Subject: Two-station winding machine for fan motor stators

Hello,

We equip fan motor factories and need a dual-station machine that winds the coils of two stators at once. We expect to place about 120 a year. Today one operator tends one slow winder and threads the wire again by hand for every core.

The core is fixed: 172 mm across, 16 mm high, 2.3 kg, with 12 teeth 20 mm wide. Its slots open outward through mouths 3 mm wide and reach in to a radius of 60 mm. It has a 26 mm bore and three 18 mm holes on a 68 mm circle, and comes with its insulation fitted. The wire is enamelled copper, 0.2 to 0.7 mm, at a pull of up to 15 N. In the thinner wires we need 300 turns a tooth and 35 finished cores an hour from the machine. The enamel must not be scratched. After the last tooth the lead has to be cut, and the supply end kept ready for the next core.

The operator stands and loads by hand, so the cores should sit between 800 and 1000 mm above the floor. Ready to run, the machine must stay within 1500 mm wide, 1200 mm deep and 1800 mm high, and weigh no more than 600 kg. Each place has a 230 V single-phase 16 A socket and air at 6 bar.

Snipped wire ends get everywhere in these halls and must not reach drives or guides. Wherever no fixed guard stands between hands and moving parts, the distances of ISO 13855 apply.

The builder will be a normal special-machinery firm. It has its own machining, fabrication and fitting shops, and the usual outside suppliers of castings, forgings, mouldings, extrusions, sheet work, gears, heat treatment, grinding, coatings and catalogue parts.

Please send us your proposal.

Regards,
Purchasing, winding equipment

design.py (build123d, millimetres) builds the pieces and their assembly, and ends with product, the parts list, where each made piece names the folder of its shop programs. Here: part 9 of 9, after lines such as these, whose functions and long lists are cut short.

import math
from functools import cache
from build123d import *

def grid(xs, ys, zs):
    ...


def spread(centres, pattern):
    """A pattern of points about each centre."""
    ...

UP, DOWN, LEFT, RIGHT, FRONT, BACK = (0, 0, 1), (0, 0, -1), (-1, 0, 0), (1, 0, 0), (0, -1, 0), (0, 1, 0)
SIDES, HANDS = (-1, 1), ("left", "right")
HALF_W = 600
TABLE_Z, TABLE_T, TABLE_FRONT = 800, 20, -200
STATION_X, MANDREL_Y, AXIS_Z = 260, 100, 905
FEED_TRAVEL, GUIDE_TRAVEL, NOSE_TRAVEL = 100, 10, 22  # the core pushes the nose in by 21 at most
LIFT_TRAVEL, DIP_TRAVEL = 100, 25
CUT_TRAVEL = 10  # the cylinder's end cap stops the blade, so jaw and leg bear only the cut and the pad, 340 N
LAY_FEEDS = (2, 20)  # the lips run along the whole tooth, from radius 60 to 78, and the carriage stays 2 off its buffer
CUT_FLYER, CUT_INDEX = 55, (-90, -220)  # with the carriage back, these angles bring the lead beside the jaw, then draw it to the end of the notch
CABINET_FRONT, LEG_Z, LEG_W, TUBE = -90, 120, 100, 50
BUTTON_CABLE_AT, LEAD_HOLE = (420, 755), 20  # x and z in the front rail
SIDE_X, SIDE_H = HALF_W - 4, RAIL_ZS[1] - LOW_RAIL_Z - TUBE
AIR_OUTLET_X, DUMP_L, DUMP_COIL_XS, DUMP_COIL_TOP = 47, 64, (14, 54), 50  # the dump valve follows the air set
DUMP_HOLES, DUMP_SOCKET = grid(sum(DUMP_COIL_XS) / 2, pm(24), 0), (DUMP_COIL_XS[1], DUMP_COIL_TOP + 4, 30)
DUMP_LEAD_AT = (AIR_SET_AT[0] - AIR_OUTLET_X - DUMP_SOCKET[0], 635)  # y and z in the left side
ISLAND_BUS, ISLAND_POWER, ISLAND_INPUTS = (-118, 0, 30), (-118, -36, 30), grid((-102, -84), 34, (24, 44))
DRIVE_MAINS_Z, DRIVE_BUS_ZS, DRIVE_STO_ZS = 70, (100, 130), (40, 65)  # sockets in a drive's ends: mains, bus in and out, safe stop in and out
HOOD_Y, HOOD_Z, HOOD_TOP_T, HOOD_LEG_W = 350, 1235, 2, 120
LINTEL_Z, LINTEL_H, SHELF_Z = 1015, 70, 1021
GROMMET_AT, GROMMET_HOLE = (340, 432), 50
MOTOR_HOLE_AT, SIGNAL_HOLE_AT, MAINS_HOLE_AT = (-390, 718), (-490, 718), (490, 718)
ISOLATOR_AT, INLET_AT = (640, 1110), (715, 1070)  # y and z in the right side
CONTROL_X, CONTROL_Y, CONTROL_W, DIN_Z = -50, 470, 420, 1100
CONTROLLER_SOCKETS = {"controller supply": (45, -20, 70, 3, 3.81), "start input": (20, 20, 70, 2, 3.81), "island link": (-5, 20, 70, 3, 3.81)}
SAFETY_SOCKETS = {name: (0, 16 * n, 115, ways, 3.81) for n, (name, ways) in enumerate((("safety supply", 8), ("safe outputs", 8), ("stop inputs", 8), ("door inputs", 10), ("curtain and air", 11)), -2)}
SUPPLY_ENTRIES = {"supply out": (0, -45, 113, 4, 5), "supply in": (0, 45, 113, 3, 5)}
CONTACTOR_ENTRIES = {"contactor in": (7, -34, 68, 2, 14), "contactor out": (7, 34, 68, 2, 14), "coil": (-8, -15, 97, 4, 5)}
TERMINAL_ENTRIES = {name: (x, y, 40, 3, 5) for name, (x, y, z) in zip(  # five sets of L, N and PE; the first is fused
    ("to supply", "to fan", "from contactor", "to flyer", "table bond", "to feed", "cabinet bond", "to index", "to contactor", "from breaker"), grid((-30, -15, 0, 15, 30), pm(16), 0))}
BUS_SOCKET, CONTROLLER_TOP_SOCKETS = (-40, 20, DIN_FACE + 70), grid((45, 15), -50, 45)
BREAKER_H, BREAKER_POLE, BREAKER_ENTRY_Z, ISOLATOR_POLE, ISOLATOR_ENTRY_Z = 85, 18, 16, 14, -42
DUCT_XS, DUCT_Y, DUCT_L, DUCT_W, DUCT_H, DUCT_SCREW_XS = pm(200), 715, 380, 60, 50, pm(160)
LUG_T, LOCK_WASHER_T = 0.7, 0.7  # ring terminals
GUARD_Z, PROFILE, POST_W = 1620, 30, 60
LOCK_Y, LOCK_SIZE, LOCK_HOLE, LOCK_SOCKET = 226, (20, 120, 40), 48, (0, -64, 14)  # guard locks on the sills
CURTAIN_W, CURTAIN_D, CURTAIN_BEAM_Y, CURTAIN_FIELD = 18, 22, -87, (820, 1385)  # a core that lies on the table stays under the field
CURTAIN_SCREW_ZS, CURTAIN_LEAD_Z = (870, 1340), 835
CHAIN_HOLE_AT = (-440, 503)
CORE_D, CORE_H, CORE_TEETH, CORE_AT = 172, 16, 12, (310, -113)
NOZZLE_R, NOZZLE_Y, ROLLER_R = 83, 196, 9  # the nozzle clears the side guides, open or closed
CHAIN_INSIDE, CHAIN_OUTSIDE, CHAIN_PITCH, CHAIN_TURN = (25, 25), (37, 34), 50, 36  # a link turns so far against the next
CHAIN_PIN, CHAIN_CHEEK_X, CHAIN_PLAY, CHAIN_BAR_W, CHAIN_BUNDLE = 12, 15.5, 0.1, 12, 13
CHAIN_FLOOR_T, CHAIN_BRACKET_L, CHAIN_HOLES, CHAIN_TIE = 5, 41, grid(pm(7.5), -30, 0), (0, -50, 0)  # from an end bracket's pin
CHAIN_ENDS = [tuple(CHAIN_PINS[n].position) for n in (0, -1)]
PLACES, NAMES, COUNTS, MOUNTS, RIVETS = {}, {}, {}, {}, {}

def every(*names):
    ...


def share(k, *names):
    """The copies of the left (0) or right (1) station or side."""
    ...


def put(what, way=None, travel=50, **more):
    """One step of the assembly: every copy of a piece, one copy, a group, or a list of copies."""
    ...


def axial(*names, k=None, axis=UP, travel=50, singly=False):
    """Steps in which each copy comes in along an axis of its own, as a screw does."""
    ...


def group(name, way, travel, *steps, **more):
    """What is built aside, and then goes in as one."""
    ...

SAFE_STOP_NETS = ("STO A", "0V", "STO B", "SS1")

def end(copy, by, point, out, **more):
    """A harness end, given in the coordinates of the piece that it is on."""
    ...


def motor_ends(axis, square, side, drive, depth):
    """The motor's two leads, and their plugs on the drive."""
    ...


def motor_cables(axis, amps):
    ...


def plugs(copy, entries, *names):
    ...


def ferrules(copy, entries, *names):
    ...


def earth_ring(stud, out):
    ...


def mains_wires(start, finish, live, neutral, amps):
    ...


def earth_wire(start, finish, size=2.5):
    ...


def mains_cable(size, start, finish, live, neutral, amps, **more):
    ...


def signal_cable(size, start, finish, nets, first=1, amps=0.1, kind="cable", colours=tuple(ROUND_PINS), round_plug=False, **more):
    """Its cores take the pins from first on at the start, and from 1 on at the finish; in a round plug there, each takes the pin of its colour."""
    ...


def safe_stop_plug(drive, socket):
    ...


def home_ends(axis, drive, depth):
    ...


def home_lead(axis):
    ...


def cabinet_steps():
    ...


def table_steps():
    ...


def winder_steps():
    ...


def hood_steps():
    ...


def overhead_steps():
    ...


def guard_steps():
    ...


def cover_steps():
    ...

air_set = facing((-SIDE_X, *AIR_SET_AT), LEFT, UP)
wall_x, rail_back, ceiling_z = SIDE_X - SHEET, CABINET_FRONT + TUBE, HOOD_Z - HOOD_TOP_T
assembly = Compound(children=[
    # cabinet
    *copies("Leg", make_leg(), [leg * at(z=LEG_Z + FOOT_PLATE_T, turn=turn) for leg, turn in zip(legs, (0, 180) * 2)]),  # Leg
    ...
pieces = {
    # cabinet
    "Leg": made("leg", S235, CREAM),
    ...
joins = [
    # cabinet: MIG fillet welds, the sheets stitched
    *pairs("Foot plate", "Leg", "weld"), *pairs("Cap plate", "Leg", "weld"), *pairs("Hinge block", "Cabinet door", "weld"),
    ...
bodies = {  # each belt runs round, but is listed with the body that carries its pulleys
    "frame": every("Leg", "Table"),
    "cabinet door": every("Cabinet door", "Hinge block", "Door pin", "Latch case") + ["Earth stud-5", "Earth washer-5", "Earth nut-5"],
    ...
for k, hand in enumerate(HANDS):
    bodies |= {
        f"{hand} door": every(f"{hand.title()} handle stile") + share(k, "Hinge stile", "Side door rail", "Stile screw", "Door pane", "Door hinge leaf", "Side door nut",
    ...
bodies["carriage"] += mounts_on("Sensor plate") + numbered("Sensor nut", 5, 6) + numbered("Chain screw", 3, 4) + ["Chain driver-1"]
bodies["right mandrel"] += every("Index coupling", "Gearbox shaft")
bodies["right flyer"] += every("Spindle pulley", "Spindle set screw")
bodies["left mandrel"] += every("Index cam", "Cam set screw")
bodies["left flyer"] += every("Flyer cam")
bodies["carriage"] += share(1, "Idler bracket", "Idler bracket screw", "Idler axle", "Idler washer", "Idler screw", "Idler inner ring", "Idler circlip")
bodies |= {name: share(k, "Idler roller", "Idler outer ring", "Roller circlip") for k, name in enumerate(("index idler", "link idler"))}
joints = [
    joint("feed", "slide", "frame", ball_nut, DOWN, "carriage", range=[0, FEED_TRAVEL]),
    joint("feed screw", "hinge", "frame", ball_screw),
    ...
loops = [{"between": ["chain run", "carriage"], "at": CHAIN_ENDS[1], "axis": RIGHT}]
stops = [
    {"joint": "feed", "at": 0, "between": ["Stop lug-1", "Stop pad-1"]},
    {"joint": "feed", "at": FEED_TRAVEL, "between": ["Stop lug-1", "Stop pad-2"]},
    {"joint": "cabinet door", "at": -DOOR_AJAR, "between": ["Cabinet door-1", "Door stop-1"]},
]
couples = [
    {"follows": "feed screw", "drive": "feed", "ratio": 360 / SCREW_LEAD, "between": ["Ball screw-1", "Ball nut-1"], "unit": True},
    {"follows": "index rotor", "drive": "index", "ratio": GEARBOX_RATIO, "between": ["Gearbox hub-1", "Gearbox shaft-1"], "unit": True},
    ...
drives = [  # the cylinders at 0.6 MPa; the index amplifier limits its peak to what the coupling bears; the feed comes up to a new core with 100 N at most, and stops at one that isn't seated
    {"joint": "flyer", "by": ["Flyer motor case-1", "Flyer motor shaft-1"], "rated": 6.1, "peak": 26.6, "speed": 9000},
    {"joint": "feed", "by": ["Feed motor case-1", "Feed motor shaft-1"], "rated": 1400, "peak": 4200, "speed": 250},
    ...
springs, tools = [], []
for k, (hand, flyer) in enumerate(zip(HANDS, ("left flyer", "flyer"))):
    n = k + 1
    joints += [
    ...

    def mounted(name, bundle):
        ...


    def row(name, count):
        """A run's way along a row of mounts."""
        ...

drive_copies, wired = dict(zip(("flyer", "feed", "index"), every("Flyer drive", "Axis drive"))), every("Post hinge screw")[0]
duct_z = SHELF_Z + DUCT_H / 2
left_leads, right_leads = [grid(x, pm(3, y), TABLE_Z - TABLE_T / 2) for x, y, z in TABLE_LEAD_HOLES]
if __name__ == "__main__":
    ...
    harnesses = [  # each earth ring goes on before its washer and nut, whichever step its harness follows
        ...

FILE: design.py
        {"name": "Flyer motor", "after": "Chain screw-1", "ends": motor_ends("flyer", 80, 1, "Flyer drive-1", 180) | home_ends("flyer", "Flyer drive-1", 180),
         "cables": motor_cables("flyer", 5.7) + [home_lead("flyer")],
         "holds": {name: mounted(name, CHAIN_BUNDLE) for name in ("carriage", "chain arm", "flyer rail")} | {"sensor lead": mounted("sensor lead", 4)}
         | {name: {"tie": bracket, "at": point, "along": BACK} for name, bracket, point in zip(("chain foot", "chain head"), every("Chain anchor", "Chain driver"), spread(CHAIN_ENDS, [CHAIN_TIE]))},
         "runs": [["flyer power", 310, "carriage"], ["flyer encoder", 310, "carriage"], ["flyer home", 130, tuple(PLACES["Guard grommet"][0].position), "sensor lead", 56, "carriage"],
                  ["carriage", 107, "chain arm", 108, "chain head"],
                  {"via": ["chain head", CHAIN_PITCH * len(PLACES["Drag chain link"]) - 2 * CHAIN_TIE[1], "chain foot"], "chain": True},
                  ["chain foot", 172, (*CHAIN_HOLE_AT, 790), "flyer rail"],
                  *[["flyer rail", length, (-420, 190, 650), (x, 110, z), f"flyer {name}"] for name, length, x, z in (("output", 605, -330, 490), ("feedback", 520, -320, 560), ("input", 570, -325, 525))]]},
        {"name": "Feed motor", "after": "Chain screw-1", "ends": motor_ends("feed", 60, -1, "Axis drive-1", 170) | home_ends("feed", "Axis drive-1", 170),
         "cables": motor_cables("feed", 2.6) + [home_lead("feed")], "holds": {name: mounted(name, 13) for name in ("table", "table left", "rear rail", "feed rail")} | {"feed sensor": mounted("feed sensor", 4)},
         "runs": [["feed power", 148, "table"], ["feed encoder", 142, "table"], ["table", 128, "table left", 210, (-335, 728, 830), (MOTOR_HOLE_AT[0] + 10, MOTOR_HOLE_AT[1], 795), "rear rail"],
                  ["feed home", 84, "feed sensor", 115, (MOTOR_HOLE_AT[0] + 4, MOTOR_HOLE_AT[1] - 12, 795), "rear rail"], {"via": ["rear rail", 385, (MOTOR_HOLE_AT[0], 640, 660), "feed rail"], "cover": "ties"},
                  *[["feed rail", length, (-385, 180, 660), (x, 110, z), f"feed {name}"] for name, length, x, z in (("output", 665, -230, 490), ("feedback", 600, -220, 560), ("input", 640, -225, 525))]]},
        {"name": "Index sensor", "after": "Table screw-1", "ends": home_ends("index", "Axis drive-2", 170), "cables": [home_lead("index")], "runs": [["index home", 230, "index input"]]},
        {"name": "Index motor", "after": "Table screw-1", "ends": motor_ends("index", 60, -1, "Axis drive-2", 170), "cables": motor_cables("index", 2.6),
         "holds": {"pair": {"at": (120, 115, 420), "along": LEFT}},
         "runs": [["index power", 140, "pair"], ["index encoder", 146, "pair"], ["pair", 290, "index output"], ["pair", 310, "index feedback"]]},
        {"name": "Touch panel", "after": "Panel clamp-1",
         "ends": {"panel": end("Touch panel-1", "pluggable 3.81 4", (-40, 20, -32), DOWN, row=UP), "controller": end("Controller-1", "pluggable 3.81 4", CONTROLLER_TOP_SOCKETS[0], FRONT, row=RIGHT)},
         "holds": {"box": {"by": "Screen grommet-1", "at": tuple(PLACES["Screen grommet"][0].position), "along": DOWN}, "bridge end": mounted("bridge end", 22),
                   "hood": {"at": (*GROMMET_AT, HOOD_Z - 15), "along": DOWN}, **{name: mounted(name, 6) for name in ("panel back", "panel right", "panel left")}},
         "runs": [["panel", 140, "panel back", 77, "box"], {"via": ["box", 285, (400, 75, 1335), "bridge end", 335, (420, 340, 1305), "hood"], "cover": "grey conduit 12"},
                  ["hood", 145, "panel right", 260, "panel left", 125, "controller"]],
         "cables": [{"kind": "4x0.25 screened cable", "d": 5.2, "from": "controller", "to": "panel",
                     "cores": [["+24V", "1", "1", "brown", 0.5], ["0V", "2", "2", "white", 0.5], ["RS485 A", "3", "3", "green", 0.05], ["RS485 B", "4", "4", "yellow", 0.05]]}]},
        {"name": "Lift switches", "after": "Bridge screw-1",
         "ends": {"down": end("Lift switch-1", "lead", (14, 0, 0), RIGHT), "up": end("Lift switch-2", "lead", (14, 0, 0), RIGHT),
                  "controller": end("Controller-1", "pluggable 3.81 3", CONTROLLER_TOP_SOCKETS[1], FRONT, row=RIGHT)},
         "holds": {name: mounted(name, 6) for name in ("stand side", "stand", "bridge", "lift right", "lift left")},
         "runs": [["down", 180, (125, 142, 1345), (90, 165, 1322), (90, 200, 1318), "stand"], ["up", 125, (105, 165, 1450), "stand side", 108, "stand"],
                  ["stand", 145, "bridge", 422, (318, 300, 1300), (GROMMET_AT[0] - 14, GROMMET_AT[1], HOOD_Z), "lift right", 260, "lift left", 130, "controller"]],
         "cables": [{"kind": "2x0.14 cable", "d": 2.8, "from": "controller", "to": name, "cores": [["+24V", "1", "1", "brown", 0.01], [f"lift {name}", pin, "2", "blue", 0.01]]}
                    for name, pin in (("down", "2"), ("up", "3"))]},
        {"name": "Mains lead", "after": wired,
         "ends": {"mains": {"by": "open", "at": (HALF_W + 70, INLET_AT[0], 980), "out": UP}, "strip": {"by": "strip", "at": (SIDE_X - 45, *INLET_AT), "along": LEFT},
                  "isolator": end("Isolator body-1", "ferrule", (24, 0, ISOLATOR_ENTRY_Z), RIGHT, row=UP, pitch=ISOLATOR_POLE), "stud": earth_ring("inlet", DOWN)},
         "holds": {"gland": {"by": "Inlet gland-1", "at": (SIDE_X + 8, *INLET_AT), "along": LEFT}},
         "runs": [["mains", 127, "gland", 53, "strip"], ["strip", 75, "isolator"], ["strip", 125, "stud"]],
         "cables": [mains_cable(1.5, "mains", "strip", "L", "N", 9, d=10)], "wires": [*mains_wires("strip", "isolator", "L", "N", 9), earth_wire("strip.3", "stud.1", 1.5)]},
        {"name": "Breaker feed", "after": wired,
         "ends": {"isolator": end("Isolator body-1", "ferrule", (-24, 0, ISOLATOR_ENTRY_Z), LEFT, row=UP, pitch=ISOLATOR_POLE),
                  "breaker": end("Breaker-1", "ferrule", (0, BREAKER_H / 2, BREAKER_ENTRY_Z), BACK, row=RIGHT, pitch=BREAKER_POLE)},
         "holds": {name: mounted(name, 7) for name in ("hood side", "hood rail")},
         "runs": [["isolator", 130, "hood side"], {"via": ["hood side", 395, (470, 425, 1180), "hood rail"], "cover": "sleeve"}, ["hood rail", 110, "breaker"]], "wires": mains_wires("isolator", "breaker", "L1", "N1", 9)},
        {"name": "Terminal feed", "after": wired,
         "ends": {"breaker": end("Breaker-1", "ferrule", (0, -BREAKER_H / 2, BREAKER_ENTRY_Z), FRONT, row=RIGHT, pitch=BREAKER_POLE), "stud": earth_ring("hood", LEFT),
                  **ferrules("Terminal row-1", TERMINAL_ENTRIES, "from breaker")},
         "holds": {"shelf": mounted("shelf", 7)}, "runs": [["breaker", 138, "shelf", 149, "from breaker"], ["stud", 140, "shelf"]],
         "wires": [*mains_wires("breaker", "from breaker", "L2", "N2", 9), earth_wire("stud.1", "from breaker.3")]},
        {"name": "Mains links", "after": wired,
         "ends": ferrules("Terminal row-1", TERMINAL_ENTRIES, "to supply", "from contactor", "to contactor")
         | ferrules("Contactor-1", CONTACTOR_ENTRIES, "contactor in", "contactor out") | ferrules("Power supply-1", SUPPLY_ENTRIES, "supply in"),
         "holds": {"loop": {"at": (48, 630, DIN_Z), "along": LEFT}},
         "runs": [["to supply", 115, "loop"], ["from contactor", 115, "loop"], ["to contactor", 135, "loop"], ["loop", 95, "contactor in"], ["loop", 95, "contactor out"], ["loop", 105, "supply in"]],
         "wires": [*mains_wires("to contactor", "contactor in", "L2", "N2", 8.5), *mains_wires("contactor out", "from contactor", "L3", "N3", 8.5),
                   *mains_wires("to supply", "supply in", "L4", "N2", 0.6), earth_wire("to supply.3", "supply in.3", 1.5)]},
        {"name": "Control links", "after": wired,
         "ends": ferrules("Power supply-1", SUPPLY_ENTRIES, "supply out") | ferrules("Contactor-1", CONTACTOR_ENTRIES, "coil")
         | plugs("Safety controller-1", SAFETY_SOCKETS, "safety supply") | plugs("Controller-1", CONTROLLER_SOCKETS, "controller supply"),
         "holds": {"loop": {"at": (-45, 645, DIN_Z + 50), "along": LEFT}},
         "runs": [["supply out", 60, "loop"], {"via": ["coil", 100, "loop"], "cover": "sleeve"}, ["loop", 53, "safety supply"], ["loop", 120, "controller supply"]],
         "wires": [[net, start, finish, "0.75 mm2 " + ("white" if net == "0V" else "dark blue"), amps] for net, start, finish, amps in (
             ("+24V", "supply out.1", "safety supply.1", 1.5), ("0V", "supply out.3", "safety supply.2", 1.5), ("+24V", "supply out.2", "controller supply.1", 1.5),
             ("0V", "supply out.4", "controller supply.2", 1.5), ("coil", "safety supply.3", "coil.1", 0.25), ("0V", "safety supply.4", "coil.2", 0.25),
             ("mirror out", "safety supply.5", "coil.3", 0.01), ("mirror back", "safety supply.6", "coil.4", 0.01),
             ("ready", "safety supply.7", "controller supply.3", 0.01))]},
        {"name": "Cabinet mains", "after": wired,
         "ends": ferrules("Terminal row-1", TERMINAL_ENTRIES, "to fan", "to flyer", "to feed", "to index", "table bond", "cabinet bond")
         | {axis: end(copy, "pluggable 5.08 3", (0, -72, DRIVE_MAINS_Z), FRONT, row=RIGHT, keyed="label") for axis, copy in drive_copies.items()}
         | {"fan": end("Filter fan-1", "pluggable 5.08 3", (50, 50, -75), DOWN, row=RIGHT, keyed="label"), "cabinet": earth_ring("cabinet", UP),
            "table": end("Earth screw-1", "ring M6", (0, 0, -LUG_T), FRONT, row=DOWN)},
         "holds": {"terminals": {"at": (85, 640, duct_z + 5), "along": BACK}, "duct end": {"at": (380, DUCT_Y, duct_z + 8), "along": RIGHT},
                   **{name: mounted(name, 17) for name in ("mains drop", "rear leg", "right upper", "right lower", *row("floor", 3)[::2], "floor end", "plate low")},
                   "plate middle": mounted("plate middle", 13), "plate end": mounted("plate end", 8)},
         "runs": [["to fan", 135, "terminals"], ["to flyer", 130, "terminals"], ["to feed", 125, "terminals"], ["to index", 125, "terminals"], ["table bond", 145, "terminals"], ["cabinet bond", 145, "terminals"],
                  {"via": ["terminals", 342, (110, DUCT_Y - 10, duct_z), (200, DUCT_Y + 5, duct_z), "duct end"], "in": "Mains duct-1"},
                  {"via": ["duct end", 420, (*MAINS_HOLE_AT, SHELF_Z), (*MAINS_HOLE_AT, 790), "mains drop", 97, "rear leg", 125, "right upper", 340, "right lower", 280, *row("floor", 3), 88, "floor end", 146, "plate low"], "cover": "ties"},
                  ["mains drop", 145, "table"], ["right upper", 85, "cabinet"], ["floor 2", 565, "fan"], ["plate low", 94, "plate middle", 148, "feed"], ["plate middle", 96, "plate end", 148, "flyer"], ["plate low", 168, "index"]],
         "cables": [mains_cable(1.5, f"to {axis}", axis, "L3", "N3", amps) for axis, amps in zip(drive_copies, (5, 2, 1.5))] + [mains_cable(0.75, "to fan", "fan", "L4", "N2", 0.12)],
         "wires": [earth_wire("table bond.3", "table.1"), earth_wire("cabinet bond.3", "cabinet.1")]},
        {"name": "Door bond", "after": "Door pin-2", "ends": {"leg": earth_ring("leg", DOWN), "door": earth_ring("door", DOWN)},
         "runs": [["leg", 275, (470, -30, 440), "door"]], "wires": [["PE", "leg.1", "door.1", "2.5 mm2 green-yellow flex"]]},
        {"name": "Panel bond", "after": wired, "ends": {"lintel": earth_ring("lintel", UP), "panel": earth_ring("panel", LEFT)},
         "runs": [["lintel", 125, "panel"]], "wires": [earth_wire("lintel.1", "panel.1")]},
        {"name": "Cover bond", "after": "Cover screw-1",  # its rings go on just before, with the cover held a hand's width off
         "ends": {"leg": earth_ring("rear leg", LEFT), "cover": earth_ring("cover", UP)},
         "runs": [["leg", 145, "cover"]], "wires": [earth_wire("leg.1", "cover.1")]},
        {"name": "Signals", "after": wired,
         "ends": plugs("Safety controller-1", SAFETY_SOCKETS, "safe outputs", "stop inputs", "door inputs", "curtain and air") | plugs("Controller-1", CONTROLLER_SOCKETS, "start input", "island link")
         | {"bus": end("Controller-1", "RJ45", BUS_SOCKET, UP, row=RIGHT), "drives": end("Flyer drive-1", "RJ45", (0, 72, DRIVE_BUS_ZS[0]), BACK, row=RIGHT),
            "island": end("Valve island-1", "M12 5", ISLAND_BUS, LEFT), "valves": end("Valve island-1", "M12 4", ISLAND_POWER, LEFT), "cabinet door": end("Door sensor-1", "lead", (0, 0, -55), DOWN)}
         | {button: end(f"{button.title()} contacts-1", "ferrule", (-24, 0, -45), LEFT, row=BACK, pitch=6) for button in ("stop", "start")}
         | {f"{hand} door": end(f"Guard lock-{k + 1}", "M8 5", LOCK_SOCKET, FRONT, keyed="label") for k, hand in enumerate(HANDS)}
         | {f"{hand} curtain": end(bar, "M8 4", (0, CURTAIN_D / 2, CURTAIN_LEAD_Z - TABLE_Z), BACK) for hand, bar in zip(HANDS, every("Light curtain receiver", "Light curtain sender"))}
         | {"safe stop": safe_stop_plug("Flyer drive-1", 0), "dump valve": end("Dump valve-1", "M8 5", DUMP_SOCKET, BACK)},
         "holds": {"safety": {"at": (-70, 675, duct_z + 5), "along": BACK}, "controller": {"at": (-180, 665, duct_z + 5), "along": BACK},
                   "duct start": {"at": (-260, DUCT_Y + 5, duct_z), "along": LEFT}, "duct end": {"at": (-380, DUCT_Y, duct_z + 8), "along": LEFT},
                   **{name: mounted(name, 19) for name in ("signal drop", "left rear", *row("left", 4)[::2])}, **{name: mounted(name, 12) for name in (*row("front", 6)[::2], "right front")},
                   **{name: mounted(name, 9) for name in ("left leads", "right leads")}, **{name: mounted(name, 5) for name in ("left wing", "right wing")}},

         "runs": [["safe outputs", 105, "safety"], ["stop inputs", 95, "safety"], ["door inputs", 85, "safety"], ["curtain and air", 76, "safety"], ["start input", 130, "controller"], ["island link", 120, "controller"], ["bus", 105, "controller"],
                  {"via": ["safety", 197, "duct start", 120, "duct end"], "in": "Signal duct-1"}, {"via": ["controller", 104, "duct start"], "in": "Signal duct-1"},
                  {"via": ["duct end", 420, (*SIGNAL_HOLE_AT, SHELF_Z), (*SIGNAL_HOLE_AT, 790), "signal drop", 149, "left rear", 71, *row("left", 4), 330, *row("front", 6)], "cover": "ties"},
                  ["left rear", 180, (-SIDE_X, *DUMP_LEAD_AT), "dump valve"], ["left 2", 375, "drives"], ["left 1", 395, "safe stop"], ["left 3", 290, "island"], ["left 3", 320, "valves"], ["left 3", 275, "cabinet door"],
                  ["left 3", 133, "left leads", 141, left_leads[1], "left door"], ["left leads", 165, left_leads[0], "left wing", 55, "left curtain"],
                  ["front 5", 350, "right front"], ["right front", 118, "right leads", 142, right_leads[1], "right door"], ["right leads", 165, right_leads[0], "right wing", 55, "right curtain"],
                  *[["front 5", length, *grid(BUTTON_CABLE_AT[0] + shift, (rail_back, CABINET_FRONT), BUTTON_CABLE_AT[1]), name] for name, length, shift in (("stop", 285, 3), ("start", 320, -3))]],
         "cables": [signal_cable(0.25, "stop inputs", "stop", ("test A", "stop A", "test B", "stop B")), signal_cable(0.25, "stop inputs", "cabinet door", ("+24V", "0V", "cabinet A", "cabinet B"), 5),
                    *[signal_cable(0.25, "door inputs", f"{hand} door", ("+24V", "0V", f"{hand} door A", f"{hand} door B", "unlock"), 1 + 5 * k, round_plug=True) for k, hand in enumerate(HANDS)],
                    signal_cable(0.25, "curtain and air", "left curtain", ("+24V", "0V", "curtain A", "curtain B"), round_plug=True),
                    signal_cable(0.25, "curtain and air", "right curtain", ("+24V", "0V"), 5, round_plug=True),
                    signal_cable(0.25, "curtain and air", "dump valve", ("+24V", "0V", "air A", "air B", "vented"), 7, round_plug=True), signal_cable(0.25, "start input", "start", ("+24V", "start")),
                    signal_cable(0.25, "island link", "island", ("island A", "island B", "0V"), kind="screened cable", colours=("white", "black", "blue"), round_plug=True),
                    signal_cable(0.5, "safe outputs", "valves", ("+24V", "valves 24V", "0V"), amps=0.5, colours=("brown", "white", "blue"), round_plug=True),
                    signal_cable(0.25, "safe outputs", "safe stop", (*SAFE_STOP_NETS, "standstill"), 4), {"kind": "Cat6", "d": 5.5, "from": "bus", "to": "drives"}]},
        *[{"name": f"Drive bus {n + 1}", "after": wired, "ends": {name: end(copy, "RJ45", (0, 72, DRIVE_BUS_ZS[1 - n]), BACK, row=RIGHT) for name, copy in zip(("out", "in"), list(drive_copies.values())[n:])},
           "runs": [["out", length, "in"]], "cables": [{"kind": "Cat6", "d": 5.5, "from": "out", "to": "in"}]} for n, length in enumerate((145, 125))],
        *[{"name": f"Safe stop link {n + 1}", "after": wired, "ends": {name: safe_stop_plug(copy, 1 - n) for name, copy in zip(("out", "in"), list(drive_copies.values())[n:])},
           "runs": [["out", length, "in"]], "cables": [signal_cable(0.25, "out", "in", SAFE_STOP_NETS)]} for n, length in enumerate((150, 125))],
    ]
    order = [*cabinet_steps(), *group("table", UP, 500, *table_steps()), *axial("Table screw"), *winder_steps(), *group("hood", UP, 300, *hood_steps()),
             *[put(share(k, "Hood screw"), path=[(0, 0, 40), (-45 * side, 0, 0), (0, 400, 0)]) for k, side in enumerate(SIDES)],
             *overhead_steps(), *guard_steps(), *cover_steps(), put(every("Stator core", "Stator insulator"), UP)]

    tooth = 360 / CORE_TEETH
    show = [
        {"move": {"feed": LAY_FEEDS[0]}, "seconds": 0.1},
        {"move": {"flyer": 720, "feed": LAY_FEEDS[1]}, "seconds": 1.5, "steady": True},
        {"move": {"feed": 70, "side guides": GUIDE_TRAVEL}, "seconds": 0.4},
        {"move": {"index": tooth}, "seconds": 0.3},
        {"move": {"feed": LAY_FEEDS[0], "side guides": 0}, "seconds": 0.4},
        {"move": {"flyer": 1440, "feed": LAY_FEEDS[1]}, "seconds": 1.5, "steady": True},
        {"move": {"feed": FEED_TRAVEL, "side guides": GUIDE_TRAVEL}, "seconds": 0.5},
        {"move": {"flyer": 1440 + CUT_FLYER, "index": tooth + CUT_INDEX[0]}, "seconds": 0.3},
        {"move": {"lift": LIFT_TRAVEL, "dip": DIP_TRAVEL}, "seconds": 0.6},
        {"move": {"index": tooth + CUT_INDEX[1]}, "seconds": 0.3},
        {"move": {"left cutter": CUT_TRAVEL, "right cutter": CUT_TRAVEL}, "seconds": 0.2},
        {"move": {"lift": 0, "dip": 0, "flyer": 1440, "index": 0}, "seconds": 0.6},
        {"move": {"feed": 0, "side guides": 0, "left cutter": 0, "right cutter": 0}, "seconds": 0.5},
    ]
    product = {
        "name": "Dual-station stator flyer winder",
        "yearly": 120,
        "pieces": pieces, "bodies": bodies, "joins": joins, "joints": joints, "loops": loops, "stops": stops, "couples": couples, "springs": springs,
        "harnesses": harnesses, "drives": drives, "tools": tools, "order": order, "show": show,
        "spec": {
            "size": [None, None, GUARD_Z],
            "grams": 480000,
            "volts": 230, "watts": 2050,
            "flows": [{"of": "air", "bar": 6, "in": tuple((air_set * Pos(-100, 0, 30)).position), "out": tuple((air_set * Pos(AIR_OUTLET_X + DUMP_L + 13, 0, 30)).position), "bore": 5.5}],
            "mates": [["Motor plate-1", "servo 80 input"], ["Feed motor bracket-1", "servo 60 input"], ["Gearbox plate-1", "planetary square 60 mount"], ["Rail bed-1", "rail bed 20"],
                      ["Nut bracket-1", "nut housing 20"], ["Spindle housing-1", "housing seat 6206"], ["Spindle-1", "shaft seat 6206"], ["Index housing-1", "housing seat 6206"],
                      ["Slide valve-1", "G1/4 port"], ["Roof cross rail-2", "slot B8"]],
            "work": [{"drive": "feed", "by": "motor", "out": "feed", "travel": FEED_TRAVEL, "newtons": 200, "rated": 1400},
                     {"drive": "side guides", "by": "fluid", "out": "side guides", "travel": GUIDE_TRAVEL, "newtons": 100, "rated": 410},
                     {"drive": "lift", "by": "fluid", "out": "lift", "travel": LIFT_TRAVEL, "newtons": 100, "rated": 985},
                     {"drive": "dip", "by": "fluid", "out": "dip", "travel": DIP_TRAVEL, "newtons": 100, "rated": 985},
                     {"drive": "left cutter", "by": "fluid", "out": "left cutter", "travel": CUT_TRAVEL, "newtons": 750, "rated": 1170}],
            "loads": [{"joint": "flyer", "newton_metres": 6.1}, {"joint": "index", "newton_metres": 23},
                      {"on": "Nozzle-1", "newtons": 20, "way": DOWN, "at": (-STATION_X, NOZZLE_Y, AXIS_Z + NOZZLE_R)}],  # the wire's pull
        },
    }
